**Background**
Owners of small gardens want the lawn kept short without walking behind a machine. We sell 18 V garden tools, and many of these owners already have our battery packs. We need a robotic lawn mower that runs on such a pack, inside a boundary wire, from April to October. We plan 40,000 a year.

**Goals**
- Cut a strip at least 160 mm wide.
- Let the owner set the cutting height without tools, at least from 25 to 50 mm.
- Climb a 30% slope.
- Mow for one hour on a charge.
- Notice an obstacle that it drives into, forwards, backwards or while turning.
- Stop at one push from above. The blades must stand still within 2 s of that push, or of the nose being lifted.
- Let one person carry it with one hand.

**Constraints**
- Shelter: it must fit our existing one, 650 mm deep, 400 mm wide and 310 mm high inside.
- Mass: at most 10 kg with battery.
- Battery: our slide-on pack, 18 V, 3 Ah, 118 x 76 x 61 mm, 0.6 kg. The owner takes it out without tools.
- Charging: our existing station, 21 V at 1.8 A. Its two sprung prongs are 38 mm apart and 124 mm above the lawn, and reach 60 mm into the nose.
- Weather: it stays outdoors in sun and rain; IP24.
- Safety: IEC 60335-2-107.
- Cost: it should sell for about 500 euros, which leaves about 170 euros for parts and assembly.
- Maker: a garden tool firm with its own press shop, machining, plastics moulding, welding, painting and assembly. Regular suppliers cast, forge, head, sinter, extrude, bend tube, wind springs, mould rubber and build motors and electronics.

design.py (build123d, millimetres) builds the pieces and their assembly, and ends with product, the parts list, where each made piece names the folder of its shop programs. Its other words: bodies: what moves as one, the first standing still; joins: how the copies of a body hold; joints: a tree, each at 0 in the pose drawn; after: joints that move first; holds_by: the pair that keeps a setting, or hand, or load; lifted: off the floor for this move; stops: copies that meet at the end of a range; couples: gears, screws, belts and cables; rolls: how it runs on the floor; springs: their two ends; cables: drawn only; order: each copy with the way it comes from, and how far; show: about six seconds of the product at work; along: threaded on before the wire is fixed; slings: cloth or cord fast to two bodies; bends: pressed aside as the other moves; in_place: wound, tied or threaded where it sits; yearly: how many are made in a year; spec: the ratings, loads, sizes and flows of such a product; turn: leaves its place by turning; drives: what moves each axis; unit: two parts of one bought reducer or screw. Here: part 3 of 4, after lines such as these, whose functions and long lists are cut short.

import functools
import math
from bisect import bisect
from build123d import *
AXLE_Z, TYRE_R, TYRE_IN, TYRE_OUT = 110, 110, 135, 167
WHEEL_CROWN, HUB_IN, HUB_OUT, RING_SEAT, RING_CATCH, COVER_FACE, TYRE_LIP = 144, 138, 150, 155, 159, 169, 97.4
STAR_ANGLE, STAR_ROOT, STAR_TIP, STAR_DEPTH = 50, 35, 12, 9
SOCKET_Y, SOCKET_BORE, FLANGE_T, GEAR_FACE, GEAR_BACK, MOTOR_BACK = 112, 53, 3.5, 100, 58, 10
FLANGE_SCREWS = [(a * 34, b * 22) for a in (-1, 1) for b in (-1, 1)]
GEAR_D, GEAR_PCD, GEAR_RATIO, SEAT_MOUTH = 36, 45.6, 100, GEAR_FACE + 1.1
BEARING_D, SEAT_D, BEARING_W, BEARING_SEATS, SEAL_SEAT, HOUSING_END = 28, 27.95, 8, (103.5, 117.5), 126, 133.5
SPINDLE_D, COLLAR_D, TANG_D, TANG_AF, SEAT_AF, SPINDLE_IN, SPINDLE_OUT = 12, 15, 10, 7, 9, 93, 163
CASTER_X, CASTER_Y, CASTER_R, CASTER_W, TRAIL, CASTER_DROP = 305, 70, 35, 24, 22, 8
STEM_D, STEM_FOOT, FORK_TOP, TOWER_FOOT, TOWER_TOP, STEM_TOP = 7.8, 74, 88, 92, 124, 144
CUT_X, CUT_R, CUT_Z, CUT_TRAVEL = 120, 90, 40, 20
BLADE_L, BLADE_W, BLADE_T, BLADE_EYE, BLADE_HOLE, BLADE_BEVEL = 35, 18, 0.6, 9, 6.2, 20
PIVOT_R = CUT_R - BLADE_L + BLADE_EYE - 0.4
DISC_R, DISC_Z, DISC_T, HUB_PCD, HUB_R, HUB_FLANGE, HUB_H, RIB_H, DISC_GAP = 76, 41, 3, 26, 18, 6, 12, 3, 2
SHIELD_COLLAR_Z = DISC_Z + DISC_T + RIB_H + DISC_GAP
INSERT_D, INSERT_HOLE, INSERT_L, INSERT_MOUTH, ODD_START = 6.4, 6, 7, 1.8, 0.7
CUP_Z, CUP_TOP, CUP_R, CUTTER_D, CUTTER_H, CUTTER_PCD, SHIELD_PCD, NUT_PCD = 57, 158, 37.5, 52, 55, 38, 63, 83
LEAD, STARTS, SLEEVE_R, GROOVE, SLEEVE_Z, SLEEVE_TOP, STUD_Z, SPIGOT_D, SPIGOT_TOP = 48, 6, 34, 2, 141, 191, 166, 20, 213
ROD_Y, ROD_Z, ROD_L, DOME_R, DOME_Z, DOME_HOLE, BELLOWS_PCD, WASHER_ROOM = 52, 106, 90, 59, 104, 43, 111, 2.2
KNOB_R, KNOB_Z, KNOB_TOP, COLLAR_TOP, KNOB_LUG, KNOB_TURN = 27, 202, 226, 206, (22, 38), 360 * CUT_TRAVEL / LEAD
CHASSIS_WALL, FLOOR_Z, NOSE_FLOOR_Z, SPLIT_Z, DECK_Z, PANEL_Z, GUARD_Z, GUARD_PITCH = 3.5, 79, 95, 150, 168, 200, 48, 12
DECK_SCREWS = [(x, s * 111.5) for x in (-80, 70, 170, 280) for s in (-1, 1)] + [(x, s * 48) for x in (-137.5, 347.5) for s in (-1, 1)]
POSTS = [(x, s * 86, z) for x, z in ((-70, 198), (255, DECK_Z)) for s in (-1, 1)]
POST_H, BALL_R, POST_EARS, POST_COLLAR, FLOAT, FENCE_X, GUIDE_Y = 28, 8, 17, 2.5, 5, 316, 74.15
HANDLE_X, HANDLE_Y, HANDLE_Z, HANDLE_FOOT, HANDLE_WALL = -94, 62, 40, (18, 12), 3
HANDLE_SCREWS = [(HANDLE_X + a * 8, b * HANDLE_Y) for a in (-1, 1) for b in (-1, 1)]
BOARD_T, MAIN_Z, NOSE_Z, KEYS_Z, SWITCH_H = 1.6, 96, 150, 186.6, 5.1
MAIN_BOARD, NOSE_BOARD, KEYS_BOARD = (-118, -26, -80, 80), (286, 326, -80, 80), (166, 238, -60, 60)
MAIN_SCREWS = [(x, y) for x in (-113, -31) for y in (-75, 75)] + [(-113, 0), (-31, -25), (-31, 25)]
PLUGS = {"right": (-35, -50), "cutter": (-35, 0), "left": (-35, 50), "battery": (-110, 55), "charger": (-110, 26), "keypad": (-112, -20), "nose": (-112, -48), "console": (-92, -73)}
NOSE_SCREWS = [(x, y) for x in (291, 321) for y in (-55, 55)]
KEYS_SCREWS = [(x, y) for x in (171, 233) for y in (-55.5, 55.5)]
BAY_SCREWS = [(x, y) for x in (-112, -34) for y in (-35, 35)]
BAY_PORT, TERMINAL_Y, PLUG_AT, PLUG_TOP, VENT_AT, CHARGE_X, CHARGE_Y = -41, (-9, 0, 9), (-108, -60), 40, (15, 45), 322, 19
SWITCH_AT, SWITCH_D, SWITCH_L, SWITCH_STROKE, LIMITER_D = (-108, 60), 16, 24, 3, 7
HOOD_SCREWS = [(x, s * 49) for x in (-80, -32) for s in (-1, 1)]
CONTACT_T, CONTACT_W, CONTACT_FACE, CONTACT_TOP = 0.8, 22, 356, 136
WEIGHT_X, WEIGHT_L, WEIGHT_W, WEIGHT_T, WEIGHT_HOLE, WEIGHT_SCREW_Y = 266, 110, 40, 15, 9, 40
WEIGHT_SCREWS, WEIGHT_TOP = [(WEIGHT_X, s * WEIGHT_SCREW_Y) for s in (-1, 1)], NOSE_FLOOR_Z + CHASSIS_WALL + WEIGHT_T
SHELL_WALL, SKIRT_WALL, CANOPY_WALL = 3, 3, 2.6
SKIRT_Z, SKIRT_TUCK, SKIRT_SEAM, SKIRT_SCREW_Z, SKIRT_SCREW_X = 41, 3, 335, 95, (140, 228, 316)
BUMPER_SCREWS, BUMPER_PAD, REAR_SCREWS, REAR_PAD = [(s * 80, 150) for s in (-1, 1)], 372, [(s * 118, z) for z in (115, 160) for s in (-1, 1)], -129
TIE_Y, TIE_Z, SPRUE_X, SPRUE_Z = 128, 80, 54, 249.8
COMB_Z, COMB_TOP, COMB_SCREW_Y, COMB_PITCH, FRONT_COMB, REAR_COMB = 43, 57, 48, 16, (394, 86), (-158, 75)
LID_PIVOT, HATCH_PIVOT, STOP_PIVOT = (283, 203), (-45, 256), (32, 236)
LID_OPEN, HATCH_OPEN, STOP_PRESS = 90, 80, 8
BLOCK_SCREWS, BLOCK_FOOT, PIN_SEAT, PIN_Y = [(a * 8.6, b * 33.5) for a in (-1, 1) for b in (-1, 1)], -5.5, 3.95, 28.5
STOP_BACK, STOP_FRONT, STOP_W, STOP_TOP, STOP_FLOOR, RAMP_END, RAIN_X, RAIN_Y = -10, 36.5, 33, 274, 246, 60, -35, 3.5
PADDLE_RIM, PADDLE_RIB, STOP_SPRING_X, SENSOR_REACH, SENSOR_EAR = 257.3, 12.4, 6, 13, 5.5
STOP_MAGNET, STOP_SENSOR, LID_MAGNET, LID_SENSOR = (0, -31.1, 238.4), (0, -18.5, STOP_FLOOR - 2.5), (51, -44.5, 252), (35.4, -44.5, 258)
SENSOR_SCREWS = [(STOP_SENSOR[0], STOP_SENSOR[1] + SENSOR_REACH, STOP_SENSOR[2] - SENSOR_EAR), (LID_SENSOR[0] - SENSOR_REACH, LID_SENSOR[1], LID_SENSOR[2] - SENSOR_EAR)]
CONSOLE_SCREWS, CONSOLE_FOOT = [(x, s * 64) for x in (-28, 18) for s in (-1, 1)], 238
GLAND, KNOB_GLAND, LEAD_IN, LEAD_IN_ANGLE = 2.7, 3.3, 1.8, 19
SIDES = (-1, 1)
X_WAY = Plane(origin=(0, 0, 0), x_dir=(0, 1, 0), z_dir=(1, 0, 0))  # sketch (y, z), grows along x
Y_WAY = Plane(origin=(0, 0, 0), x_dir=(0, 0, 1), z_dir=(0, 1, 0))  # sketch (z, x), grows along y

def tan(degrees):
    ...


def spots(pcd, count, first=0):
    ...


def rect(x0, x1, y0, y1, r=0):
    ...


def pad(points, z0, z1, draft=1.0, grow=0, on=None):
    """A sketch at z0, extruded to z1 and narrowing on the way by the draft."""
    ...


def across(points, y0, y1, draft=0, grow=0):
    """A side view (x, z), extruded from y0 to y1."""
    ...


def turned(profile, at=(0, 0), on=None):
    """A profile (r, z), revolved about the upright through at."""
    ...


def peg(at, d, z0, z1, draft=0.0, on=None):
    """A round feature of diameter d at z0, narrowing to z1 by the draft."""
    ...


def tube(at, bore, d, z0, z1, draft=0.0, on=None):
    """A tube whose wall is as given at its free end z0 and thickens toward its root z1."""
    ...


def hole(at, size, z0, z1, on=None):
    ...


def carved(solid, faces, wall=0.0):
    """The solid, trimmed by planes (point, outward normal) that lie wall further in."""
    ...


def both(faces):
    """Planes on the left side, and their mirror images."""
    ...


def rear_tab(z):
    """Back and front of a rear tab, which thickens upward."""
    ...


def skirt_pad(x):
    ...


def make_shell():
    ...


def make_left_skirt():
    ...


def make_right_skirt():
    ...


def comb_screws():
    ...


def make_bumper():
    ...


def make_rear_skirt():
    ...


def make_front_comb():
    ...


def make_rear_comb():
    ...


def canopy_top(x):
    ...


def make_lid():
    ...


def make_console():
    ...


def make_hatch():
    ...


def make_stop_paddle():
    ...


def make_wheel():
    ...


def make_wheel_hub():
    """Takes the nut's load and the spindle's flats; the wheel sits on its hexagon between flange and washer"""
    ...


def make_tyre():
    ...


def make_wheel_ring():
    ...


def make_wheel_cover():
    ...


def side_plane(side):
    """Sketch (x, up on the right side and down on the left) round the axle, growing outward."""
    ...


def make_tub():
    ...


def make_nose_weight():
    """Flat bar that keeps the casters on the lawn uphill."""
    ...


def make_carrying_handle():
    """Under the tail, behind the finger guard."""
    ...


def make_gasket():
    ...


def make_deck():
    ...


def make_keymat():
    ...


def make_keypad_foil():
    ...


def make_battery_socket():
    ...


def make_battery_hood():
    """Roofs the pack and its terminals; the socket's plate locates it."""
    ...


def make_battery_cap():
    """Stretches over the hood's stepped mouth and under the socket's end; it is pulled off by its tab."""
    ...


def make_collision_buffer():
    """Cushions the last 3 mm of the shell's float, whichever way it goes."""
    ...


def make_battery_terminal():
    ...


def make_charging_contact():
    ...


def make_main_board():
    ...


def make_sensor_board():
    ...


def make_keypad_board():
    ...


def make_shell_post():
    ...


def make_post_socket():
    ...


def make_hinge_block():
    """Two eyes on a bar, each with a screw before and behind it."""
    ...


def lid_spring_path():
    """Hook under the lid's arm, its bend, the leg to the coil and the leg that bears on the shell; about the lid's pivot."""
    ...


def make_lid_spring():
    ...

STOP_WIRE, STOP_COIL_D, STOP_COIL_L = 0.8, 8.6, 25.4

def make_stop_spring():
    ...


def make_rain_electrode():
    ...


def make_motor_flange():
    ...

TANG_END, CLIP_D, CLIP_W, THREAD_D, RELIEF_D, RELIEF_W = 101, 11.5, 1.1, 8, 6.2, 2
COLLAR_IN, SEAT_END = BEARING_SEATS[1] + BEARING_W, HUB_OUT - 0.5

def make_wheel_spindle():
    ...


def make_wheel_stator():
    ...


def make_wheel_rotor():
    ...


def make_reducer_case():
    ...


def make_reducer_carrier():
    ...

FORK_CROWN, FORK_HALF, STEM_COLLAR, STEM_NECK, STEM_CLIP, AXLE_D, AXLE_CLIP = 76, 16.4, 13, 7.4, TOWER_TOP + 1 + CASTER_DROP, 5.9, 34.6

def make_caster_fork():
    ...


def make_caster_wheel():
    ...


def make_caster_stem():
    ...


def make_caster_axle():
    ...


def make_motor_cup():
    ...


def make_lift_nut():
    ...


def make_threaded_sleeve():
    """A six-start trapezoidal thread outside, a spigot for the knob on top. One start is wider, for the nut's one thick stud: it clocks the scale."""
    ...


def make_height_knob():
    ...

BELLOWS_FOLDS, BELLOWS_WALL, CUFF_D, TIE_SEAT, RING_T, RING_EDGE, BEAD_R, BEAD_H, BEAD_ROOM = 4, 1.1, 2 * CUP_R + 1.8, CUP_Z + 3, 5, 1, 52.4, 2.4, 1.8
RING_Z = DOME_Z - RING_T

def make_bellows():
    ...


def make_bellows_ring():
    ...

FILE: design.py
@functools.cache
def make_blade_shield():
    top, under, rim, collar = CUP_Z, CUP_Z - 2.5, CUT_R + 8, SHIELD_COLLAR_Z
    with BuildPart() as part:
        add(turned([(24, top), (rim - 10, top, 5), (rim, 44), (rim, 42), (rim - 2.3, 42), (rim - 2.3, 43.2), (rim - 11.2, under, 2.5), (26.1, under), (25.9, collar), (24.2, collar)]))
        add([hole(p, 3.5, under - 1, top + 1) for p in spots(SHIELD_PCD, 4, 45)], mode=Mode.SUBTRACT)
        add([pad(rect(37, rim - 10, -0.8, 0.8), under + 1, under - 2.2, 1).rotate(Axis.Z, 45 * k) for k in range(8)])
    return part.part


@functools.cache
def make_blade_disc():
    top, pivots = DISC_Z + DISC_T, spots(2 * PIVOT_R, 3)
    with BuildPart() as part:
        add(turned([(7.03, DISC_Z), (DISC_R, DISC_Z), (DISC_R - 0.2, top + 4), (DISC_R - 2.2, top + 4), (DISC_R - 2.4, top), (22, top), (21.8, top + 7), (20.2, top + 7), (20, top), (7.03, top)]))
        add([peg(p, 12, DISC_Z + INSERT_L, top - 1, -1) for p in pivots] + [pad(rect(21, DISC_R - 1.2, -1, 1), top - 1, top + RIB_H, 1).rotate(Axis.Z, 60 * k) for k in range(6)])
        add([peg(p, INSERT_HOLE, DISC_Z - 1, DISC_Z + 12) for p in pivots] + [peg(p, 4.4, DISC_Z - 1, top + 1) for p in spots(HUB_PCD, 3, 60)], mode=Mode.SUBTRACT)
    return part.part


HUB_PILOT_D, HUB_PILOT, HUB_BOSS_D, SHAFT_D, SET_SCREW_Z = 14, 2.5, 18, 8, 9
HUB_FOOT = DISC_Z + DISC_T - HUB_PILOT
SHAFT_END, SHAFT_TAP = HUB_FOOT + 0.5, 11


@functools.cache
def make_disc_hub():
    with BuildPart() as part:
        add(turned([(SHAFT_D / 2, -HUB_PILOT), (HUB_PILOT_D / 2 - 0.5, -HUB_PILOT), (HUB_PILOT_D / 2, 0.5 - HUB_PILOT), (HUB_PILOT_D / 2, 0), (HUB_R, 0), (HUB_R, HUB_FLANGE), (HUB_BOSS_D / 2, HUB_FLANGE),
                    (HUB_BOSS_D / 2, HUB_H - 0.5), (HUB_BOSS_D / 2 - 0.5, HUB_H), (SHAFT_D / 2, HUB_H)]))
        add([peg(p, 4, -1, HUB_FLANGE + 1) for p in spots(HUB_PCD, 3, 60)] + [peg((0, SET_SCREW_Z), 4, 0, HUB_R, on=X_WAY)], mode=Mode.SUBTRACT)
    return part.part


BLADE = rect(-BLADE_EYE, BLADE_L - BLADE_EYE, -BLADE_W / 2, BLADE_W / 2, 0.5)


@functools.cache
def make_blade():
    with BuildPart() as part:
        add(carved(pad(BLADE, 0, BLADE_T, 0), both([((0, BLADE_W / 2, 0), (0, tan(BLADE_BEVEL), 1))])))
        add(peg((0, 0), BLADE_HOLE, -1, 2), mode=Mode.SUBTRACT)
    return part.part


BLADE_SCREW_HEAD, BLADE_SCREW_END = [(0, -2.4), (5.25, -2.4, 0.8), (5.25, 0), (3, 0), (3, DISC_Z - CUT_Z)], 9
SLOT_W, SLOT_FLOOR = 1.2, -1.2


@functools.cache
def make_blade_screw():
    neck = DISC_Z - CUT_Z
    with BuildPart() as part:
        add(turned([*BLADE_SCREW_HEAD, (1.77, neck), (1.77, neck + 0.8), (2, neck + 0.8), (2, BLADE_SCREW_END), (0, BLADE_SCREW_END)]))
        add(pad(rect(-6, 6, -SLOT_W / 2, SLOT_W / 2), -3, SLOT_FLOOR, 0), mode=Mode.SUBTRACT)
    return part.part


@functools.cache
def make_cutter_stator():
    face, r = CUP_Z + 3, CUTTER_D / 2
    with BuildPart() as part:
        add(turned([(4.05, face - 2), (11, face - 2), (11, face), (r, face), (r, face + CUTTER_H - 1.5), (r - 1.5, face + CUTTER_H), (0, face + CUTTER_H), (0, face + CUTTER_H - 3), (4.05, face + CUTTER_H - 3),
                    (4.05, face + CUTTER_H - 10), (14.5, face + CUTTER_H - 10), (14.5, face + 9), (4.05, face + 9)]))
        add([peg(p, 4, face - 1, face + 7) for p in spots(CUTTER_PCD, 4, 45)], mode=Mode.SUBTRACT)
    return part.part


@functools.cache
def make_cutter_rotor():
    """The hub is drawn against the shaft's collar by a screw in its end."""
    face, collar = CUP_Z + 3, DISC_Z + DISC_T + HUB_H
    with BuildPart() as part:
        add([peg((0, 0), SHAFT_D, SHAFT_END, face + CUTTER_H - 3.1), peg((0, 0), 12, collar, face - 2.3), peg((0, 0), 28, face + 9.1, face + CUTTER_H - 10.1)])
        add([pad(rect(3.5, 5, -4, 4), DISC_Z, collar, 0), peg((0, 0), 4, DISC_Z, SHAFT_END + SHAFT_TAP)], mode=Mode.SUBTRACT)
    return part.part


# ---- Bought parts

@functools.cache
def screw(d, length, head, height, point=0.0):
    """A pan head with a cross recess; thread-forming screws end in a point."""
    tip = [(0.1 * d, -length), (d / 2, point - length)] if point else [(0.39 * d, -length), (d / 2, 0.12 * d - length)]
    with BuildPart() as part:
        add(turned([(0, -length), *tip, (d / 2, 0), (head / 2, 0), (head / 2, 0.55 * height), (0.32 * head, height), (0, height)]))
        add([pad(rect(-0.24 * head, 0.24 * head, -0.1 * d, 0.1 * d), 0.45 * height, height + 1, 0).rotate(Axis.Z, a) for a in (0, 90)], mode=Mode.SUBTRACT)
    return part.part


def tapping(d, length):
    return screw(d, length, round(1.9 * d, 1), 0.83 * d, 0.8 * d)


@functools.cache
def ring(bore, d, height):
    with BuildPart() as part:
        with BuildSketch():
            Circle(d / 2)
            if bore:
                Circle(bore / 2, mode=Mode.SUBTRACT)
        extrude(amount=height)
    return part.part


@functools.cache
def dowel(d, length):
    with BuildPart() as part:
        Cylinder(d / 2, length, align=(Align.CENTER, Align.CENTER, Align.MIN))
        chamfer(part.edges().filter_by(GeomType.CIRCLE), d / 10)
    return part.part


@functools.cache
def grooved_pin(length, grooved):
    with BuildPart() as part:
        add(turned([(0, 0), (1.7, 0), (2.08, 0.4), (2.08, grooved - 1), (2, grooved), (2, length - 0.4), (1.6, length), (0, length)]))
    return part.part


@functools.cache
def o_ring(bore, cord):
    with BuildPart() as part:
        Torus((bore + cord) / 2, cord / 2)
    return part.part


@functools.cache
def nut(d, across_flats, hexagon, height):
    with BuildPart() as part:
        with BuildSketch():
            RegularPolygon(across_flats / 2, 6, major_radius=False)
        extrude(amount=hexagon)
        add(peg((0, 0), across_flats * 0.92, 1, height))
        add(peg((0, 0), d, -1, height + 1), mode=Mode.SUBTRACT)
    return part.part


@functools.cache
def e_clip(groove, d, thickness):
    with BuildPart() as part:
        add(ring(groove, d, thickness))
        add(pad([(0, -0.42 * groove), (d, -0.6 * groove), (d, 0.6 * groove), (0, 0.42 * groove)], -1, 2, 0), mode=Mode.SUBTRACT)
    return part.part


@functools.cache
def make_set_screw():
    with BuildPart() as part:
        add(turned([(0, -5), (1.55, -5), (2, -4.5), (2, 0), (0, 0)]))
        add(pad(spots(2.3, 6), -2, 1, 0), mode=Mode.SUBTRACT)
    return part.part


@functools.cache
def make_insert():
    """Goes through the disc: the blade screw's shoulder bears on its end, and its head on the boss. Its plain mouth clears the screw's run-out.
    Its nose enters the hole cold, and the hole's wall melts into its knurl, which is drawn as a plain band halfway between crest and root"""
    nose, knurl = INSERT_HOLE / 2 - 0.05, (INSERT_D + INSERT_HOLE) / 4
    with BuildPart() as part:
        add(turned([(2, INSERT_MOUTH), (2.1, INSERT_MOUTH), (2.1, 0), (nose, 0), (nose, 1), (knurl, INSERT_MOUTH), (knurl, INSERT_L), (4.3, INSERT_L), (4.3, INSERT_L + 1), (2, INSERT_L + 1)]))
    return part.part


@functools.cache
def make_circlip():
    with BuildPart() as part:
        add(ring(CLIP_D, 16.6, 1))
        add(pad(rect(0, 10, -1, 1), -1, 2, 0), mode=Mode.SUBTRACT)
    return part.part


@functools.cache
def make_spring_washer():
    """Curved, and a little higher than its room."""
    r, t = 84, 0.5
    with BuildPart() as part:
        add(tube((WASHER_ROOM + 0.2 - r, 0), 2 * (r - t), 2 * r, -20, 20, on=Y_WAY))
        add(tube((0, 0), 21, 37, -2, 5), mode=Mode.INTERSECT)
    return part.part


@functools.cache
def make_bush():
    with BuildPart() as part:
        add(turned([(4.02, -1), (7.5, -1), (7.5, 0), (5, 0), (5, 9), (4.02, 9)]))
    return part.part


@functools.cache
def make_tower_cap():
    with BuildPart() as part:
        add(turned([(8, 0), (9, 0), (9, 31, 2), (0, 31), (0, 30), (8, 30, 1)]))
    return part.part


@functools.cache
def make_shaft_seal():
    with BuildPart() as part:
        add(turned([(15, 0), (15, 7), (7.3, 7), (7.3, 3), (9, 3), (9, 5.5), (13.5, 5.5), (13.5, 0)]))
    return part.part


@functools.cache
def make_panel_socket():
    with BuildPart() as part:
        add([peg((0, 0), 12, -8.5, 12), pad(spots(17.3, 6), 0, 3, 0)])
    return part.part


@functools.cache
def make_cable_plug():
    with BuildPart() as part:
        add(turned([(6, 4), (7.3, 4), (7.3, 15), (6.5, 15.5), (6.5, 30), (3.5, PLUG_TOP), (0, PLUG_TOP), (0, 12), (6, 12)]))
    return part.part


@functools.cache
def make_vent():
    with BuildPart() as part:
        add([peg((0, 0), 12, -8, 1), pad(spots(18.5, 6), 0, 3, 0), peg((0, 0), 15, 3, 7)])
        add(peg((0, 0), 6, -9, 4), mode=Mode.SUBTRACT)
    return part.part


@functools.cache
def make_cable_tie(bore):
    with BuildPart() as part:
        add([ring(bore, bore + 2, 3.6), pad(rect(bore / 2 + 0.5, bore / 2 + 4, -2.5, 2.5), 0, 3.6, 0)])
    return part.part


@functools.cache
def make_ring_terminal():
    with BuildPart() as part:
        add([ring(4.3, 8, 0.8), pad(rect(-8, -3, -2, 2), 0, 0.8, 0), pad(rect(-15, -7, -2, 2), 0, 4, 0)])
    return part.part


@functools.cache
def make_hall_switch():
    """It senses at the end away from its ear."""
    with BuildPart() as part:
        add([pad(rect(-9, 8, -7, 7, 1.5), -SENSOR_EAR - 3, 0, 0), pad(rect(7, SENSOR_REACH + 4, -4, 4, 2), -SENSOR_EAR - 3, -SENSOR_EAR, 0)])
        add(hole((SENSOR_REACH, 0), 2.9, -SENSOR_EAR - 4, 1), mode=Mode.SUBTRACT)
    return part.part


@functools.cache
def make_main_switch():
    """Beside the battery hood, where a finger reaches it once the hatch is up."""
    with BuildPart() as part:
        add(turned([(0, -SWITCH_L), (7, -SWITCH_L), (7, -12), (SWITCH_D / 2, -12), (SWITCH_D / 2, 0), (10, 0), (10, 2.5), (8, 5), (5.55, 5), (5.55, 3), (6.3, 3), (6.3, -SWITCH_STROKE), (0, -SWITCH_STROKE)]))
    return part.part


@functools.cache
def make_switch_button():
    with BuildPart() as part:
        add(turned([(0, 0), (6.25, 0), (6.25, 3), (5.5, 3), (5.5, 10, 1.5), (0, 10)]))
    return part.part


@functools.cache
def make_limiter():
    """Carries the contact screw's load and the charging current through the tub's floor."""
    with BuildPart() as part:
        add(turned([(2.15, 0), (LIMITER_D / 2, 0), (LIMITER_D / 2, CHASSIS_WALL), (6.5, CHASSIS_WALL), (6.5, CHASSIS_WALL + 1), (2.15, CHASSIS_WALL + 1)]))
    return part.part


@functools.cache
def make_battery():
    """A slide-on tool pack, lying on its rails; the latch is a sprung tongue with a barb."""
    with BuildPart() as part:
        add(pad(rect(-134, -16, -38, 38, 8), DECK_Z + 11.3, DECK_Z + 63, 1))
        fillet(part.faces().sort_by(Axis.Z)[-1].edges(), 4)
        add([pad(rect(-132, -47, -25.8, 25.8), DECK_Z + 3.05, DECK_Z + 8, 0), pad(rect(-132, -47, -21.8, 21.8), DECK_Z + 7, DECK_Z + 12, 0)])
        add([pad(rect(-62, -46, y - 0.5, y + 0.5), DECK_Z + 2, DECK_Z + 11.2, 0) for y in TERMINAL_Y] + [pad(rect(-133, -92, -11, 11), DECK_Z + 2, DECK_Z + 8, 0)], mode=Mode.SUBTRACT)
        add(across([(-91, DECK_Z + 3.05), (-121, DECK_Z + 3.05), (-125.8, DECK_Z + 2.2), (-125.8, DECK_Z + 3.05), (-139, DECK_Z + 3.05), (-139, DECK_Z + 4.6), (-91, DECK_Z + 4.6)], -10, 10))
    return part.part


# ---- Places

UP, DOWN, AHEAD, BACK = (0, 0, 1), (0, 0, -1), (1, 0, 0), (-1, 0, 0)
CUTTER = Location((CUT_X, 0, 0))
CASTERS = [Location((CASTER_X, s * CASTER_Y, 0)) for s in SIDES]
PIVOTS = [Location((CUT_X, 0, CUT_Z), (0, 0, 120 * k)) * Location((PIVOT_R, 0, 0)) for k in range(3)]
RAIN_Z = canopy_top(RAIN_X) - 1.5


def aim(at, way):
    """A place whose z points that way: a screw's head, a pin's far end."""
    return Location(Plane(origin=at, z_dir=way))


def height(z, turn=0):
    return Location((0, 0, z), (0, 0, turn))


def axle(side, z=0, turn=0):
    """On the rear axle, z outward from the middle."""
    return Location(side_plane(side)) * height(z, turn)


def wheel_place(side, z=0):
    return axle(side, z, -side * STAR_ANGLE)


def middle(edge, z):
    return Location(((edge[0] + edge[1]) / 2, 0, z))


if __name__ == "__main__":
    long_screw, screw_35, screw_29 = tapping(4.2, 13), tapping(3.5, 10), tapping(2.9, 9.5)
    inner_ring, outer_ring = ring(SPINDLE_D, 17.1, BEARING_W), ring(17.7, BEARING_D, BEARING_W)
    assembly = Compound(children=[
        Location() * make_tub(),  # Tub-1
        Location() * make_gasket(),  # Gasket-1
        Location() * make_deck(),  # Deck-1
        *[aim((x, y, SPLIT_Z + 3), UP) * long_screw for x, y in DECK_SCREWS],  # Deck screw
        Location() * make_carrying_handle(),  # Carrying handle-1
        *[aim((x, y, FLOOR_Z - HANDLE_WALL), DOWN) * long_screw for x, y in HANDLE_SCREWS],  # Handle screw
        *[axle(s) * make_motor_flange() for s in SIDES],  # Motor flange
        *[axle(s, SOCKET_Y - LEAD_IN - GLAND / 2) * o_ring(SOCKET_BORE - 1, 2) for s in SIDES],  # Flange seal
        *[axle(s) * Location((x, y, SOCKET_Y + FLANGE_T)) * long_screw for s in SIDES for x, y in FLANGE_SCREWS],  # Flange screw
        *[axle(s) * make_wheel_stator() for s in SIDES],  # Wheel motor stator
        *[axle(s) * make_wheel_rotor() for s in SIDES],  # Wheel motor rotor
        *[axle(s) * make_reducer_case() for s in SIDES],  # Reducer case
        *[wheel_place(s) * make_reducer_carrier() for s in SIDES],  # Reducer carrier
        *[axle(s) * aim((x, y, GEAR_FACE - 3), DOWN) * screw_29 for s in SIDES for x, y in spots(GEAR_PCD, 4, 45)],  # Gearmotor screw
        *[axle(s, z) * outer_ring for s in SIDES for z in BEARING_SEATS],  # Wheel bearing outer ring
        *[axle(s, z) * inner_ring for s in SIDES for z in BEARING_SEATS],  # Wheel bearing inner ring
        *[axle(s, SEAL_SEAT) * make_shaft_seal() for s in SIDES],  # Shaft seal
        *[wheel_place(s) * make_wheel_spindle() for s in SIDES],  # Wheel spindle
        *[axle(s, BEARING_SEATS[0] - 1.05) * make_circlip() for s in SIDES],  # Circlip
        *[wheel_place(s) * make_wheel() for s in SIDES],  # Wheel
        *[wheel_place(s) * make_wheel_hub() for s in SIDES],  # Wheel hub
        *[wheel_place(s) * make_tyre() for s in SIDES],  # Tyre
        *[axle(s, HUB_OUT) * ring(8.4, 24, 2) for s in SIDES],  # Wheel washer
        *[axle(s, HUB_OUT + 2) * nut(8, 13, 6.8, 9.2) for s in SIDES],  # Wheel nut
        *[wheel_place(s) * make_wheel_cover() for s in SIDES],  # Wheel cover
        *[axle(s) * make_wheel_ring() for s in SIDES],  # Wheel ring
        *[c * p * make_bush() for c in CASTERS for p in (height(TOWER_FOOT), aim((0, 0, TOWER_TOP), DOWN))],  # Caster bush
        *[c * make_caster_fork() for c in CASTERS],  # Caster fork
        *[c * make_caster_stem() for c in CASTERS],  # Caster stem
        *[c * height(STEM_CLIP + 0.02) * e_clip(6, 12, 0.7) for c in CASTERS],  # Stem clip
        *[c * height(STEM_TOP) * ring(0, 6, 3) for c in CASTERS],  # Lift magnet
        *[c * height(TOWER_TOP - 6) * make_tower_cap() for c in CASTERS],  # Tower cap
        *[c * aim((-TRAIL, 0, CASTER_R), (0, 1, 0)) * make_caster_wheel() for c in CASTERS],  # Caster wheel
        *[c * aim((-TRAIL, -AXLE_CLIP / 2 + 0.08, CASTER_R), (0, 1, 0)) * make_caster_axle() for c in CASTERS],  # Caster axle
        *[c * aim((-TRAIL, AXLE_CLIP / 2 + 0.1, CASTER_R), (0, 1, 0)) * e_clip(5, 11, 0.7) for c in CASTERS],  # Axle clip
        *[Location((CUT_X, s * ROD_Y, ROD_Z)) * dowel(6, ROD_L) for s in SIDES],  # Guide rod
        CUTTER * make_motor_cup(),  # Motor cup-1
        CUTTER * height(CUP_Z + 2.42) * o_ring(45, 1.5),  # Motor seal-1
        CUTTER * make_cutter_stator(),  # Cutter motor stator-1
        CUTTER * make_cutter_rotor(),  # Cutter motor rotor-1
        *[CUTTER * aim((x, y, CUP_Z), DOWN) * screw(4, 8, 8, 3.1) for x, y in spots(CUTTER_PCD, 4, 45)],  # Cutter motor screw, thread lock
        CUTTER * make_lift_nut(),  # Lift nut-1
        *[CUTTER * aim((x, y, CUP_TOP + 3), UP) * screw_35 for x, y in spots(NUT_PCD, 4, 45)],  # Lift nut screw
        CUTTER * make_threaded_sleeve(),  # Threaded sleeve-1
        CUTTER * height(SLEEVE_TOP) * make_spring_washer(),  # Wave washer-1
        CUTTER * height(COLLAR_TOP - KNOB_GLAND + 1.05) * o_ring(SPIGOT_D, 2),  # Knob seal-1
        CUTTER * make_height_knob(),  # Height knob-1
        CUTTER * height(SPIGOT_TOP + 2.5) * long_screw,  # Knob screw-1
        CUTTER * make_bellows(),  # Bellows-1
        CUTTER * height(TIE_SEAT) * make_cable_tie(CUFF_D),  # Bellows tie-1
        CUTTER * height(RING_Z) * make_bellows_ring(),  # Bellows ring-1
        *[CUTTER * aim((x, y, RING_Z), DOWN) * tapping(3.5, 12) for x, y in spots(BELLOWS_PCD, 6)],  # Bellows screw
        CUTTER * make_blade_shield(),  # Blade shield-1
        *[CUTTER * aim((x, y, CUP_Z - 2.5), DOWN) * screw_35 for x, y in spots(SHIELD_PCD, 4, 45)],  # Shield screw
        CUTTER * height(DISC_Z + DISC_T) * make_disc_hub(),  # Disc hub-1
        CUTTER * aim((8.5, 0, DISC_Z + DISC_T + SET_SCREW_Z), AHEAD) * make_set_screw(),  # Hub set screw, thread lock-1
        CUTTER * height(HUB_FOOT - 1) * ring(4.3, 12, 1),  # Shaft washer-1
        CUTTER * aim((0, 0, HUB_FOOT - 1), DOWN) * screw(4, 10, 8, 3.1),  # Shaft screw, thread lock-1
        CUTTER * make_blade_disc(),  # Blade disc-1
        *[CUTTER * aim((x, y, DISC_Z), DOWN) * screw(4, 8, 8, 3.1) for x, y in spots(HUB_PCD, 3, 60)],  # Disc screw, thread lock
        *[p * height(DISC_Z - CUT_Z) * make_insert() for p in PIVOTS],  # Disc insert
        *[p * make_blade() for p in PIVOTS],  # Blade
        *[p * make_blade_screw() for p in PIVOTS],  # Blade screw, thread lock
        middle(MAIN_BOARD, MAIN_Z) * make_main_board(),  # Main board-1
        *[aim((x, y, MAIN_Z + BOARD_T), UP) * screw_35 for x, y in MAIN_SCREWS],  # Main board screw
        middle(NOSE_BOARD, NOSE_Z) * make_sensor_board(),  # Sensor board-1
        *[aim((x, y, NOSE_Z), DOWN) * screw_29 for x, y in NOSE_SCREWS],  # Sensor board screw
        middle(KEYS_BOARD, KEYS_Z) * make_keypad_board(),  # Keypad board-1
        *[aim((x, y, KEYS_Z), DOWN) * screw_29 for x, y in KEYS_SCREWS],  # Keypad screw
        Location() * make_keymat(),  # Keymat-1
        height(PANEL_Z) * make_keypad_foil(),  # Keypad foil-1
        *[Location((CHARGE_X, s * CHARGE_Y, NOSE_FLOOR_Z + 0.57)) * o_ring(LIMITER_D, 1.5) for s in SIDES],  # Contact seal
        *[Location((CHARGE_X, s * CHARGE_Y, NOSE_FLOOR_Z)) * make_limiter() for s in SIDES],  # Contact sleeve
        *[Location((CHARGE_X, s * CHARGE_Y, NOSE_FLOOR_Z - CONTACT_T)) * make_charging_contact() for s in SIDES],  # Charging contact
        *[aim((CHARGE_X, s * CHARGE_Y, NOSE_FLOOR_Z - CONTACT_T), DOWN) * ring(4.1, 7, 1) for s in SIDES],  # Bonded seal
        *[aim((CHARGE_X, s * CHARGE_Y, NOSE_FLOOR_Z - CONTACT_T - 1), DOWN) * screw(4, 16, 8, 3.1) for s in SIDES],  # Contact screw
        *[Location((CHARGE_X, s * CHARGE_Y, NOSE_FLOOR_Z + CHASSIS_WALL + 1)) * make_ring_terminal() for s in SIDES],  # Ring terminal
        *[Location((CHARGE_X, s * CHARGE_Y, NOSE_FLOOR_Z + CHASSIS_WALL + 1.8)) * nut(4, 7, 3.2, 5) for s in SIDES],  # Contact nut
        Location((WEIGHT_X, 0, WEIGHT_TOP - WEIGHT_T)) * make_nose_weight(),  # Nose weight-1
        *[Location((x, y, WEIGHT_TOP)) * ring(4.3, 12, 1) for x, y in WEIGHT_SCREWS],  # Weight washer
        *[aim((x, y, WEIGHT_TOP + 1), UP) * tapping(3.5, 12) for x, y in WEIGHT_SCREWS],  # Weight screw
        Location() * make_battery_socket(),  # Battery socket-1
        Location((BAY_PORT, 0, DECK_Z - LEAD_IN - GLAND / 2)) * o_ring(25, 2),  # Socket seal-1
        *[aim((x, y, DECK_Z + 3), UP) * screw_35 for x, y in BAY_SCREWS],  # Battery socket screw
        *[Location((BAY_PORT, y + 0.5, DECK_Z + 3), (90, 0, 0)) * make_battery_terminal() for y in TERMINAL_Y],  # Battery terminal
        Location() * make_battery(),  # Battery-1
        Location() * make_battery_hood(),  # Battery hood-1
        *[aim((x, y, DECK_Z + 3), UP) * screw_35 for x, y in HOOD_SCREWS],  # Hood screw
        Location() * make_battery_cap(),  # Battery cap-1
        Location((*SWITCH_AT, DECK_Z)) * make_main_switch(),  # Main switch-1
        Location((*SWITCH_AT, DECK_Z)) * make_switch_button(),  # Main switch button-1
        aim((*SWITCH_AT, DECK_Z - CHASSIS_WALL), DOWN) * nut(SWITCH_D, 19, 3, 3),  # Switch nut-1
        Location((FENCE_X, 0, DECK_Z)) * make_collision_buffer(),  # Collision buffer-1
        Location((*PLUG_AT, DECK_Z)) * make_panel_socket(),  # Console socket-1
        Location((*PLUG_AT, DECK_Z)) * make_cable_plug(),  # Console plug-1
        Location((*VENT_AT, DECK_Z)) * make_vent(),  # Membrane vent-1
        *[aim((x, y, DECK_Z - CHASSIS_WALL), DOWN) * nut(12, 15, 5, 5) for x, y in (PLUG_AT, VENT_AT)],  # Gland nut
        *[Location(p) * make_shell_post() for p in POSTS],  # Shell post
        *[Location((x + s * POST_EARS, y, z + POST_COLLAR)) * ring(4.3, 9, 0.8) for x, y, z in POSTS for s in SIDES],  # Post washer
        *[aim((x + s * POST_EARS, y, z + POST_COLLAR + 0.8), UP) * screw_35 for x, y, z in POSTS for s in SIDES],  # Post screw
        Location() * make_shell(),  # Shell-1
        *[Location((x, y, z + POST_H - 7)) * make_post_socket() for x, y, z in POSTS],  # Post socket
        *[aim((x + s * POST_EARS, y, z + POST_H - 7), DOWN) * screw_35 for x, y, z in POSTS for s in SIDES],  # Post socket screw
        Location((FENCE_X, 0, DECK_Z + 3)) * ring(0, 10, 5),  # Collision magnet-1
        Location() * make_right_skirt(),  # Right skirt-1
        Location() * make_left_skirt(),  # Left skirt-1
        *[aim((x, s * (skirt_pad(x) - 2.1), SKIRT_SCREW_Z), (0, -s, 0)) * long_screw for s in SIDES for x in SKIRT_SCREW_X],  # Skirt screw
        Location() * make_bumper(),  # Bumper-1
        *[aim(p, BACK) * long_screw for p in [(BUMPER_PAD - 2.1, y, z) for y, z in BUMPER_SCREWS] + [(SKIRT_SEAM - 3.18, s * TIE_Y, TIE_Z) for s in SIDES]],  # Bumper screw
        Location() * make_rear_skirt(),  # Rear skirt-1
        *[aim((rear_tab(z)[1], y, z), AHEAD) * long_screw for y, z in REAR_SCREWS],  # Rear skirt screw
        Location((FRONT_COMB[0], 0, 0)) * make_front_comb(),  # Front comb-1
        Location((REAR_COMB[0], 0, 0), (0, 0, 180)) * make_rear_comb(),  # Rear comb-1
        *[aim((c[0] + way[0] * SKIRT_WALL, y, z), way) * screw_35 for c, way in ((FRONT_COMB, BACK), (REAR_COMB, AHEAD)) for y, z in comb_screws()],  # Comb screw
        *[Location((x, 0, z)) * make_hinge_block() for x, z in (LID_PIVOT, HATCH_PIVOT)],  # Hinge block
        *[aim((x + dx, y, z + BLOCK_FOOT), DOWN) * screw_35 for x, z in (LID_PIVOT, HATCH_PIVOT) for dx, y in BLOCK_SCREWS],  # Hinge block screw
        Location() * make_lid(),  # Lid-1
        Location(LID_MAGNET) * ring(0, 6, 3),  # Lid magnet-1
        *[aim((LID_PIVOT[0], s * PIN_Y, LID_PIVOT[1]), (0, s, 0)) * grooved_pin(32, 10) for s in SIDES],  # Lid pin
        Location((LID_PIVOT[0], 0, LID_PIVOT[1])) * make_lid_spring(),  # Lid spring-1
        Location() * make_console(),  # Console-1
        *[aim((x, y, CONSOLE_FOOT - 2.5), DOWN) * screw_35 for x, y in CONSOLE_SCREWS],  # Console screw
        *[Location((RAIN_X, s * RAIN_Y, RAIN_Z)) * make_rain_electrode() for s in SIDES],  # Rain electrode
        Location() * make_stop_paddle(),  # Stop paddle-1
        aim(STOP_MAGNET, (0, 1, 0)) * height(-1.5) * ring(0, 5, 3),  # Stop magnet-1
        aim((STOP_PIVOT[0], -38, STOP_PIVOT[1]), (0, 1, 0)) * grooved_pin(76, 4.5),  # Stop pin-1
        Location((STOP_SPRING_X, 0, STOP_FLOOR)) * make_stop_spring(),  # Stop spring-1
        Location(STOP_SENSOR, (0, 0, 90)) * make_hall_switch(),  # Stop sensor-1
        Location(LID_SENSOR, (0, 0, 180)) * make_hall_switch(),  # Lid sensor-1
        *[aim((x, y, z - 3), DOWN) * screw_29 for x, y, z in SENSOR_SCREWS],  # Sensor screw
        Location() * make_hatch(),  # Battery hatch-1
        *[aim((HATCH_PIVOT[0], s * PIN_Y, HATCH_PIVOT[1]), (0, s, 0)) * grooved_pin(18, 9) for s in SIDES],  # Hatch pin
    ])


def made(name, material, finish, **more):
    return {name: {"folder": name.split(",")[0].lower().replace(" ", "_"), "material": material, "finish": finish, **more}}


def bought(what, *names, **more):
    return {name: {"bought": what, **more} for name in names}


def copies(name, *numbers):
    return [f"{name}-{k}" for k in numbers]


def every(name, count, first=1):
    return copies(name, *range(first, first + count))


def put(names, way, travel, **more):
    return {"put": [names] if isinstance(names, str) else names, "from": way, "travel": travel, **more}


def on_middle(x, z):
    return [x, 0, z]


def thread(d, pitch, start, end, male=False):
    return {"male": male, "d": d, "pitch": pitch, "from": start, "to": end}


def lead(d, finish, *points):
    """A cable through (body, point, direction) or, on the chassis, (point, direction)."""
    return {"d": d, "finish": finish, "through": [list(p) if len(p) == 3 else ["chassis", *p] for p in points]}


def ribbon(cores, *points, red=0):
    """A flat lead on the chassis: cores side by side at the plugs' 2 mm pitch, counted from the right; the red one joins pin 1 to pin 1."""
    return [lead(1.4, "red rubber" if k == red else "white rubber", *[((x, y + 2 * k + 1 - cores, z), way) for (x, y, z), way in points]) for k in range(cores)]


def plug(name, shift=0):
    return (PLUGS[name][0], PLUGS[name][1] + shift, MAIN_Z + BOARD_T + 7), DOWN


def drive_steps(k, out, back):
    inner, outer = ([f"Wheel bearing {r} ring-{n}" for r in ("outer", "inner")] for n in (2 * k - 1, 2 * k))
    # The outer bearing is pressed onto the bare spindle; the inner one goes on last, by both its rings, with the spindle's end and the flange on the anvil.
    return [{"group": f"spindle {k}", "steps": [{"put": [f"Wheel spindle-{k}"]}, put(outer, back, 40)]}, {"group": f"drive {k}", "steps": [
        {"put": [f"Motor flange-{k}"]}, put(f"@spindle {k}", out, 50), put(inner, back, 25), put(f"Circlip-{k}", back, 15), put(f"Shaft seal-{k}", out, 45),
        put([f"{n}-{k}" for n in ("Reducer case", "Reducer carrier", "Wheel motor stator", "Wheel motor rotor")], back, 20), put(every("Gearmotor screw", 4, 4 * k - 3), back, 20), put(f"Flange seal-{k}", back, 110)]},
        put(f"@drive {k}", out, 115), put(every("Flange screw", 4, 4 * k - 3), out, 20)]


def caster_steps(k):
    return [{"group": f"caster {k}", "steps": [
        {"put": [f"Caster fork-{k}"]}, put(f"Caster stem-{k}", UP, 20), put(f"Lift magnet-{k}", UP, 10), put(f"Caster wheel-{k}", DOWN, 50), put(f"Caster axle-{k}", RIGHT, 45), put(f"Axle clip-{k}", DOWN, 12)]},
        put(f"@caster {k}", DOWN, 70), put(f"Stem clip-{k}", BACK, 15), put(f"Tower cap-{k}", UP, 35)]


def pin_steps(name, travel, aside):
    """Hinge pins come up beside the block's bar and are pressed outward."""
    return [{"put": [f"{name}-{k}"], "path": [[0, -travel * s, 0], [aside, 0, 0], [0, 0, -30]]} for k, s in zip((1, 2), SIDES)]

def wheel_steps(k, out):
    return [{"group": f"wheel {k}", "steps": [{"put": [f"Wheel-{k}"]}, {"put": [f"Tyre-{k}"], "in_place": "poured"}, put(f"Wheel hub-{k}", [-v for v in out], 20)]},  # the tyre is injected onto the wheel in a second mould
            put(f"@wheel {k}", out, 50), put(f"Wheel washer-{k}", out, 30), put(f"Wheel nut-{k}", out, 30), put(f"Wheel cover-{k}", out, 30), put(f"Wheel ring-{k}", out, 30)]


RED, BLACK, SMOKED, GREY, STAINLESS = "#e0262c plastic", "black plastic", "#3b3f4c plastic", "#a3a8ab plastic", "stainless steel"
RIGHT, LEFT = (0, -1, 0), (0, 1, 0)
HANDS = [(1, "right", RIGHT, LEFT), (2, "left", LEFT, RIGHT)]
GEARMOTOR = "brushless motor 36 mm, 18 V 20 W, 3200 rpm, with planetary gearbox 100:1, Hall encoder, lead with keyed plugs"
CUTTER_MOTOR = "brushless motor 52 mm, 18 V 55 W, 3400 rpm, two sealed 608 bearings, shaft seal, shaft with collar, flat and tapped end, Hall encoder, lead with keyed plugs"
MAIN_SWITCH = "latching push switch 16 mm, 24 V DC 10 A, IP67, with panel seal and leads"
FLOAT_PIVOT = (POSTS[0][0], 0, POSTS[0][2] + POST_H)
FLOAT_TURN = round(math.degrees(FLOAT / (FENCE_X - FLOAT_PIVOT[0])), 2)
LID_TIPS = [Vector(LID_PIVOT[0], 0, LID_PIVOT[1]) + p for p in (lid_spring_path()[-1] @ 1, lid_spring_path()[0] @ 0)]

product = {
    "name": "Robotic lawn mower",
    "yearly": 40000,
    "pieces": {
        **made("Shell", "ASA", RED), **made("Bumper", "PP", BLACK), **made("Left skirt", "PP", BLACK), **made("Right skirt", "PP", BLACK), **made("Rear skirt", "PP", BLACK),
        **made("Front comb", "ASA", RED), **made("Rear comb", "ASA", RED), **made("Lid", "PC", SMOKED), **made("Battery hatch", "PC", SMOKED), **made("Console", "ASA", "#23252b plastic"),
        **made("Stop paddle", "ASA", RED), **made("Hinge block", "acetal (POM)", BLACK), **made("Post socket", "acetal (POM)", "white plastic"), **made("Shell post", "rubber EPDM", "black rubber"),
        **made("Lid spring", "spring steel", "zinc steel"), **made("Stop spring", "stainless steel 304", "stainless steel"), **made("Rain electrode", "stainless steel 304", "stainless steel"),
        **made("Tub", "ASA", BLACK), **made("Deck", "ASA", BLACK), **made("Gasket", "silicone", "white rubber"), **made("Keymat", "TPE", "dark grey rubber"), **made("Keypad foil", "PET", BLACK),
        **made("Battery socket", "PA6-GF30 V0", BLACK), **made("Battery terminal", "brass C260", "tin"), **made("Charging contact", "phosphor bronze", "nickel"),
        **made("Battery hood", "ASA", BLACK), **made("Battery cap", "rubber EPDM", "black rubber"), **made("Collision buffer", "rubber EPDM", "black rubber"), **made("Carrying handle", "PP-GF30", BLACK),
        **made("Nose weight", "mild steel S235", "zinc steel"),
        **made("Main board", "FR4", "green plastic"), **made("Sensor board", "FR4", "green plastic"), **made("Keypad board", "FR4", "green plastic"),
        **made("Motor flange", "PA6-GF30", BLACK), **made("Wheel spindle", "stainless steel 303", "stainless steel", threads=[thread(THREAD_D, 1.25, [0, 0, SEAT_END + RELIEF_W], [0, 0, SPINDLE_OUT], True)]),
        **made("Wheel", "PP-GF30", BLACK), **made("Wheel hub", "sintered stainless steel", STAINLESS), **made("Tyre", "TPE", "black rubber"), **made("Wheel ring", "ASA", RED), **made("Wheel cover", "ASA", GREY),
        **made("Caster fork", "PA6-GF30", BLACK), **made("Caster wheel", "PP", BLACK), **made("Caster stem", "stainless steel 304", "stainless steel"), **made("Caster axle", "stainless steel 304", "stainless steel"),
        **made("Motor cup", "PA6-GF30", BLACK), **made("Lift nut", "PA6", "dark grey plastic"), **made("Threaded sleeve", "acetal (POM)", "white plastic"), **made("Height knob", "ABS", RED),
        **made("Bellows", "rubber EPDM", "black rubber"), **made("Bellows ring", "PA6-GF30", BLACK), **made("Blade shield", "PP-GF30", BLACK), **made("Blade disc", "PA6-GF30", BLACK), **made("Disc hub", "aluminium 6061-T6", "aluminium"),
        **made("Blade", "stainless steel 420", "stainless steel"),
        **made("Blade screw, thread lock", "stainless steel 304", "stainless steel", threads=[thread(4, 0.7, [0, 0, DISC_Z - CUT_Z + 0.8], [0, 0, BLADE_SCREW_END], True)]),
        **bought(GEARMOTOR, "Wheel motor stator", finish="steel", grams=180), **bought(GEARMOTOR, "Wheel motor rotor", finish="steel", grams=75),
        **bought(GEARMOTOR, "Reducer case", finish="blackened steel", grams=140), **bought(GEARMOTOR, "Reducer carrier", finish="steel", grams=120),
        **bought(CUTTER_MOTOR, "Cutter motor stator", finish="steel", grams=380, threads=[thread(4, 0.7, [x, y, CUP_Z + 3], [x, y, CUP_Z + 10]) for x, y in spots(CUTTER_PCD, 4, 45)]),
        **bought(CUTTER_MOTOR, "Cutter motor rotor", finish="steel", grams=160, threads=[thread(4, 0.7, [0, 0, SHAFT_END], [0, 0, SHAFT_END + SHAFT_TAP])]),
        **bought("slide-on lithium-ion tool battery 18 V 3 Ah with protection and thermistor", "Battery", finish="#b81e22 plastic", material="PC-ABS", grams=600),
        **bought("BEARING 6001-2RS", "Wheel bearing outer ring", "Wheel bearing inner ring"),
        **bought("radial shaft seal 15 x 30 x 7", "Shaft seal", finish="black rubber", material="rubber NBR", grams=5),
        **bought("circlip DIN 471 12 x 1", "Circlip", finish="blackened steel", material="spring steel", flexible=True),
        **bought("flanged plain bearing 8 x 10 x 10", "Caster bush", finish="dark grey plastic", material="acetal (POM)"),
        **bought("light curved spring washer 21 x 37 x 0.5, 45 N at 2.2 mm", "Wave washer", finish="stainless steel", material="stainless spring steel 301", flexible=True),
        **bought("round end cap 16 x 30", "Tower cap", finish="black rubber", material="rubber EPDM"),
        **bought("cable tie 3.6 mm", "Bellows tie", finish=BLACK, material="PA6", flexible=True),
        **bought("bonded seal M4, 4.1 x 7 x 1: a steel ring with a rubber lip", "Bonded seal", finish=STAINLESS, material="stainless steel 304"),
        **bought("crimp ring terminal M4", "Ring terminal", finish="tin", material="copper"),
        **bought("potted Hall switch 3.3 V, on above 30 mT at its end face, with a six-core lead and flying wires", "Stop sensor", finish=BLACK, material="PBT-GF30", grams=5),
        **bought("potted Hall switch 3.3 V, on above 8 mT across its end, with a three-core lead", "Lid sensor", finish=BLACK, material="PBT-GF30", grams=5),
        **bought(MAIN_SWITCH, "Main switch button", finish=RED, material="PA6", grams=1), **bought(MAIN_SWITCH, "Main switch", finish=BLACK, material="PA6", grams=13, threads=[thread(SWITCH_D, 1, [0, 0, 0], [0, 0, -12], True)]),
        **bought("panel nut M16 x 1", "Switch nut", finish="nickel", material="brass C360", threads=[thread(SWITCH_D, 1, [0, 0, 0], [0, 0, 3])]),
        **bought("flanged brass compression limiter M4, 4.3 x 7 x 3.5, nickel plated", "Contact sleeve", finish="nickel", material="brass C360"),
        **bought("headed brass heat-set insert M4, 6.4 x 8", "Disc insert", finish="brass", material="brass C360", threads=[thread(4, 0.7, [0, 0, INSERT_MOUTH], [0, 0, INSERT_L + 1])]),
        **bought("large washer ISO 7093, 8.4 x 24 x 2", "Wheel washer", finish=STAINLESS, material="stainless steel 304"), **bought("large washer ISO 7093, 4.3 x 12 x 1", "Shaft washer", "Weight washer", finish=STAINLESS, material="stainless steel 304"),
        **bought("membrane vent plug M12", "Membrane vent", finish="grey plastic", material="PA6", threads=[thread(12, 1.5, [0, 0, 0], [0, 0, -8], True)]),
        **bought("gland lock nut M12 x 1.5", "Gland nut", finish="grey plastic", material="PA6", threads=[thread(12, 1.5, [0, 0, 0], [0, 0, 5])]),
        **bought("M12 panel connector, 8 pins, IP67, with its O-ring, lead with keyed plug", "Console socket", finish="nickel", material="brass C360", grams=12,
                 threads=[thread(12, 1.5, [0, 0, 0], [0, 0, -8.5], True), thread(12, 1, [0, 0, 3], [0, 0, 12], True)]),
        **bought("M12 cable plug, 8 pins, IP67", "Console plug", finish=BLACK, material="PA6", grams=12, threads=[thread(12, 1, [0, 0, 4], [0, 0, 12])]),
        **bought("ORING 52x2", "Flange seal"), **bought("ORING 20x2", "Knob seal"), **bought("ORING 45x1.5", "Motor seal"), **bought("ORING 25x2", "Socket seal"), **bought("ORING 7x1.5", "Contact seal"),
        **bought("TAPPING 4.2x13", "Deck screw", "Flange screw", "Knob screw", "Skirt screw", "Bumper screw", "Rear skirt screw", "Handle screw"),
        **bought("TAPPING 3.5x12", "Bellows screw", "Weight screw"), **bought("TAPPING 3.5x10", "Lift nut screw", "Shield screw", "Main board screw", "Battery socket screw", "Post screw", "Post socket screw", "Comb screw", "Hinge block screw", "Console screw", "Hood screw"),
        **bought("TAPPING 2.9x9.5", "Gearmotor screw", "Sensor board screw", "Keypad screw", "Sensor screw"),
        **bought("ISO7045 M4x8", "Cutter motor screw, thread lock", "Disc screw, thread lock", finish=STAINLESS), **bought("ISO7045 M4x10", "Shaft screw, thread lock", finish=STAINLESS), **bought("ISO7045 M4x16", "Contact screw", finish=STAINLESS), **bought("ISO4026 M4x5", "Hub set screw, thread lock", finish=STAINLESS),
        **bought("ISO10511 M4", "Contact nut"), **bought("ISO7040 M8", "Wheel nut"), **bought("ISO7089 M4", "Post washer"),
        **bought("DIN6799 6", "Stem clip", finish=STAINLESS), **bought("DIN6799 5", "Axle clip", finish=STAINLESS), **bought("MAGNET 6x3", "Lift magnet", "Lid magnet"), **bought("MAGNET 5x3", "Stop magnet"), **bought("MAGNET 10x5", "Collision magnet"),
        **bought("ISO2338 6x90", "Guide rod"),
        **{name: {"bought": f"grooved pin 4 x {length}", "finish": STAINLESS, "material": "stainless steel 303"} for name, length in (("Lid pin", 32), ("Hatch pin", 18), ("Stop pin", 76))}},
    "bodies": {
        "chassis": ["Tub-1", "Deck-1"],
        **{f"{hand} wheel": [f"{n}-{k}" for n in ("Wheel", "Wheel hub", "Tyre", "Wheel cover", "Wheel ring", "Wheel washer", "Wheel nut", "Wheel spindle", "Circlip", "Reducer carrier")]
           + copies("Wheel bearing inner ring", 2 * k - 1, 2 * k) for k, hand, *_ in HANDS},
        **{f"{hand} rotor": [f"Wheel motor rotor-{k}"] for k, hand, *_ in HANDS},
        **{f"{hand} caster": [f"{n}-{k}" for n in ("Caster fork", "Caster stem", "Stem clip", "Lift magnet", "Caster axle", "Axle clip")] for k, hand, *_ in HANDS},
        **{f"{hand} caster wheel": [f"Caster wheel-{k}"] for k, hand, *_ in HANDS},
        "knob": ["Height knob-1", "Threaded sleeve-1", "Knob screw-1", "Wave washer-1"],
        "carriage": ["Motor cup-1", "Motor seal-1", "Cutter motor stator-1", "Lift nut-1", "Blade shield-1", "Bellows-1", "Bellows tie-1", *every("Cutter motor screw, thread lock", 4), *every("Lift nut screw", 4), *every("Shield screw", 4)],
        "disc": ["Blade disc-1", "Disc hub-1", "Cutter motor rotor-1", "Hub set screw, thread lock-1", "Shaft washer-1", "Shaft screw, thread lock-1", *every("Disc screw, thread lock", 3), *every("Disc insert", 3), *every("Blade screw, thread lock", 3)],
        **{f"blade {k}": [f"Blade-{k}"] for k in (1, 2, 3)},
        "shell": ["Shell-1", "Bumper-1", "Left skirt-1", "Right skirt-1", "Rear skirt-1", "Front comb-1", "Rear comb-1", "Console-1", "Collision magnet-1", "Lid spring-1", "Stop pin-1", "Stop spring-1", "Stop sensor-1", "Lid sensor-1",
                  *[c for name, count in (("Shell post", 4), ("Post socket", 4), ("Post socket screw", 8), ("Skirt screw", 6), ("Bumper screw", 4), ("Rear skirt screw", 4), ("Comb screw", 4), ("Hinge block", 2), ("Hinge block screw", 8),
                                          ("Lid pin", 2), ("Hatch pin", 2), ("Console screw", 4), ("Rain electrode", 2), ("Sensor screw", 2)) for c in every(name, count)]],
        "lid": ["Lid-1", "Lid magnet-1"], "stop paddle": ["Stop paddle-1", "Stop magnet-1"], "hatch": ["Battery hatch-1"], "switch button": ["Main switch button-1"]},
    "joins": [
        *[[f"Wheel bearing outer ring-{n}", f"Motor flange-{(n + 1) // 2}", "press"] for n in range(1, 5)],
        # The inner rings sit on a j6 seat, a few microns tight, between collar and circlip: drawn at its nominal size
        *[[f"Wheel bearing inner ring-{n}", f"Wheel spindle-{(n + 1) // 2}", "press"] for n in range(1, 5)],
        *[[f"{a}-{k}", f"{b}-{k}", how] for k in (1, 2) for a, b, how in (
            ("Shaft seal", "Motor flange", "press"), ("Tyre", "Wheel", "overmould"), ("Wheel hub", "Wheel", "press"), ("Wheel ring", "Wheel", "snap"), ("Caster stem", "Caster fork", "press"), ("Lift magnet", "Caster stem", "glue"))],
        *[[c, "Tub-1", "press"] for c in every("Caster bush", 4) + every("Tower cap", 2)],
        *[[c, "Blade disc-1", "press"] for c in every("Disc insert", 3)], *[[c, "Battery socket-1", "glue"] for c in every("Battery terminal", 3)],  # the inserts go in hot, the terminals are potted
        *[[c, "Hinge block-1", "press"] for c in every("Lid pin", 2)], *[[c, "Hinge block-2", "press"] for c in every("Hatch pin", 2)],
        *[[c, "Console-1", "press"] for c in every("Rain electrode", 2) + ["Stop pin-1"]],
        ["Battery cap-1", "Battery hood-1", "press"], ["Collision buffer-1", "Deck-1", "press"], ["Lid magnet-1", "Lid-1", "glue"],
        ["Stop magnet-1", "Stop paddle-1", "glue"], ["Collision magnet-1", "Shell-1", "glue"], ["Keypad foil-1", "Deck-1", "glue"], ["Keymat-1", "Deck-1", "glue"], ["Battery-1", "Battery socket-1", "snap"],
        ["Bellows tie-1", "Bellows-1", "clamp"], *[[f"Post socket-{k}", f"Shell post-{k}", "snap"] for k in range(1, 5)]],
    "joints": [
        *[{"name": f"{hand} {what}", "type": "hinge", "on": "chassis", "moves": f"{hand} {what}", "at": [0, out[1] * y, AXLE_Z], "axis": LEFT} for _, hand, out, _ in HANDS for what, y in (("wheel", SOCKET_Y), ("rotor", GEAR_BACK))],
        *[{"name": f"{hand} caster", "type": "turn-slide", "on": "chassis", "moves": f"{hand} caster", "at": [CASTER_X, out[1] * CASTER_Y, TOWER_TOP], "axis": UP, "range": [-CASTER_DROP, 0], "lifted": True, "holds_by": "load"} for _, hand, out, _ in HANDS],
        *[{"name": f"{hand} caster wheel", "type": "hinge", "on": f"{hand} caster", "moves": f"{hand} caster wheel", "at": [CASTER_X - TRAIL, out[1] * CASTER_Y, CASTER_R], "axis": LEFT} for _, hand, out, _ in HANDS],
        {"name": "knob", "type": "hinge", "on": "chassis", "moves": "knob", "at": [CUT_X, 0, PANEL_Z], "axis": DOWN, "range": [-KNOB_TURN, KNOB_TURN], "holds_by": ["Wave washer-1", "Deck-1"]},
        {"name": "cutting height", "type": "slide", "on": "chassis", "moves": "carriage", "at": [CUT_X, 0, STUD_Z], "axis": UP, "range": [-CUT_TRAVEL, CUT_TRAVEL]},
        {"name": "disc", "type": "hinge", "on": "carriage", "moves": "disc", "at": [CUT_X, 0, CUP_Z], "axis": UP},
        *[{"name": f"blade {k + 1}", "type": "hinge", "on": "disc", "moves": f"blade {k + 1}", "at": list(p.position), "axis": UP} for k, p in enumerate(PIVOTS)],
        # The shell shifts 5 mm every way on its posts, which centre it; its rear is guided, so sideways is taken as a turn
        {"name": "float", "type": "turn-slide", "on": "chassis", "moves": "shell", "at": FLOAT_PIVOT, "axis": AHEAD, "about": UP, "range": {"slide": [-FLOAT, FLOAT], "turn": [-FLOAT_TURN, FLOAT_TURN]}, "holds_by": ["Shell post-1", "Shell-1"]},
        {"name": "stop", "type": "hinge", "on": "shell", "moves": "stop paddle", "at": on_middle(*STOP_PIVOT), "axis": RIGHT, "range": [0, STOP_PRESS]},
        {"name": "lid", "type": "hinge", "on": "shell", "moves": "lid", "at": on_middle(*LID_PIVOT), "axis": LEFT, "range": [0, LID_OPEN], "after": {"stop": STOP_PRESS}, "holds_by": ["Lid-1", "Stop paddle-1"]},
        {"name": "main switch", "type": "slide", "on": "chassis", "moves": "switch button", "at": [*SWITCH_AT, DECK_Z], "axis": DOWN, "range": [0, SWITCH_STROKE], "after": {"hatch": HATCH_OPEN},
         "holds_by": ["Main switch button-1", "Main switch-1"]},
        {"name": "hatch", "type": "hinge", "on": "shell", "moves": "hatch", "at": on_middle(*HATCH_PIVOT), "axis": LEFT, "range": [0, HATCH_OPEN], "holds_by": ["Battery hatch-1", "Shell-1"]}],
    "stops": [
        *[{"joint": "knob", "at": s * KNOB_TURN, "between": ["Height knob-1", "Deck-1"]} for s in SIDES],
        *[{"joint": "stop", "at": a, "between": ["Stop paddle-1", "Console-1"]} for a in (0, STOP_PRESS)],
        *[{"joint": "lid", "at": a, "between": ["Lid-1", "Shell-1"]} for a in (0, LID_OPEN)],
        {"joint": "hatch", "at": 0, "between": ["Battery hatch-1", "Shell-1"]}, {"joint": "hatch", "at": HATCH_OPEN, "between": ["Battery hatch-1", "Console-1"]}],
    "couples": [
        {"follows": "cutting height", "drive": "knob", "ratio": LEAD / 360, "between": ["Lift nut-1", "Threaded sleeve-1"], "starts": STARTS},
        *[{"follows": f"{hand} rotor", "drive": f"{hand} wheel", "ratio": GEAR_RATIO, "between": [f"Wheel motor rotor-{k}", f"Reducer carrier-{k}"], "unit": True} for k, hand, *_ in HANDS]],
    "drives": [
        *[{"joint": f"{hand} wheel", "by": [f"Wheel motor stator-{k}", f"Wheel motor rotor-{k}"], "rated": 2.2, "peak": 4.5, "speed": 192, "brake": False} for k, hand, *_ in HANDS],
        {"joint": "disc", "by": ["Cutter motor stator-1", "Cutter motor rotor-1"], "rated": 0.15, "peak": 0.35, "speed": 3400 * 6, "brake": False}],
    "rolls": {"along": AHEAD, "wheels": [[f"{hand} wheel", f"Tyre-{k}"] for k, hand, *_ in HANDS] + [[f"{hand} caster wheel", f"Caster wheel-{k}"] for k, hand, *_ in HANDS]},
    "bends": [["Collision buffer-1", "Shell-1"]],
    "slings": [["Bellows-1", "chassis", "carriage"]],
    "springs": [
        *[{"copy": f"Shell post-{k + 1}", "from": ["chassis", [x, y, z]], "to": ["shell", [x, y, z + POST_H]]} for k, (x, y, z) in enumerate(POSTS)],
        {"copy": "Stop spring-1", "from": ["shell", [STOP_SPRING_X, 0, STOP_FLOOR]], "to": ["stop paddle", [STOP_SPRING_X, 0, STOP_FLOOR + STOP_COIL_L]]},
        {"copy": "Lid spring-1", "from": ["shell", list(LID_TIPS[0])], "to": ["lid", list(LID_TIPS[1])]}],
    # Supply rails
    #   +18 V    battery pack, 15 to 21 V: a red wire through the main switch, a black and a white one to J1 of the main board, 10 A fuse
    #   charge   station, 21 V 1.8 A: red and black wires from the nose contacts to J2, through a fuse and a diode to the pack
    #   +3.3 V   step-down converter on the main board, 0.3 A, fed from the pack or the station: controller, clock, Hall sensors, nose and keypad boards
    # Loads and inputs
    #   cutter motor, 3.5 A, 7 A peak       three MOSFET half bridges with shunts, plugs J5 (phases) and J6 (Halls), two round leads with a slack loop
    #   wheel motors, 1.1 A, 2.3 A peak     a three-phase driver each, plugs J3, J4 (right) and J7, J8 (left), round leads;
    #                                       a relay each, with two break contacts, shorts the phases when the power is off
    #   wire coils, lift and collision      amplifier and Hall switches on the nose board, flat lead to J9
    #   keys and lamps                      keypad board, flat lead to J10
    #   STOP and lid                        a potted Hall switch each, on only while its magnet is there; slack loop, M12 plug under the hatch, J11.
    #                                       STOP frees the lid, which springs open. Either switch, or both lift sensors, clears a latch that cuts and brakes all three motors
    #   rain electrodes                     two wires with push-on sockets, through the STOP sensor's lead to J11
    # The leads between deck and tub have loops, so that they are plugged in with the deck held 120 mm up.
    "cables": [
        lead(2.6, "red rubber", ((BAY_PORT, TERMINAL_Y[2], DECK_Z - 7), DOWN), ((-66, 34, 146), (-1, 0.9, -0.4)), ((-92, 58, 132), (-1, 0.6, 0)), ((SWITCH_AT[0], SWITCH_AT[1] + 3, DECK_Z - SWITCH_L), UP)),
        lead(2.6, "red rubber", ((SWITCH_AT[0], SWITCH_AT[1] - 3, DECK_Z - SWITCH_L), DOWN), ((-108, 38, 134), RIGHT), ((-108, -14, 148), RIGHT), ((-94, -28, 146), AHEAD), ((-82, -10, 140), LEFT), ((-96, 50, 122), (-0.6, 1, 0)), plug("battery", 4)),
        *[lead(d, colour, ((BAY_PORT, y, DECK_Z - 7), DOWN), ((-48, y - 24, 149), (-0.3, -1, 0)), ((-68, -54 + y / 2, 154), BACK), ((-88 + y / 2, -34, 156), LEFT), ((-92 + y / 2, 22, 146), (0, 1, -0.4)), plug("battery", y * 0.44))
          for y, d, colour in zip(TERMINAL_Y, (2.6, 1.6), ("black rubber", "white rubber"))],
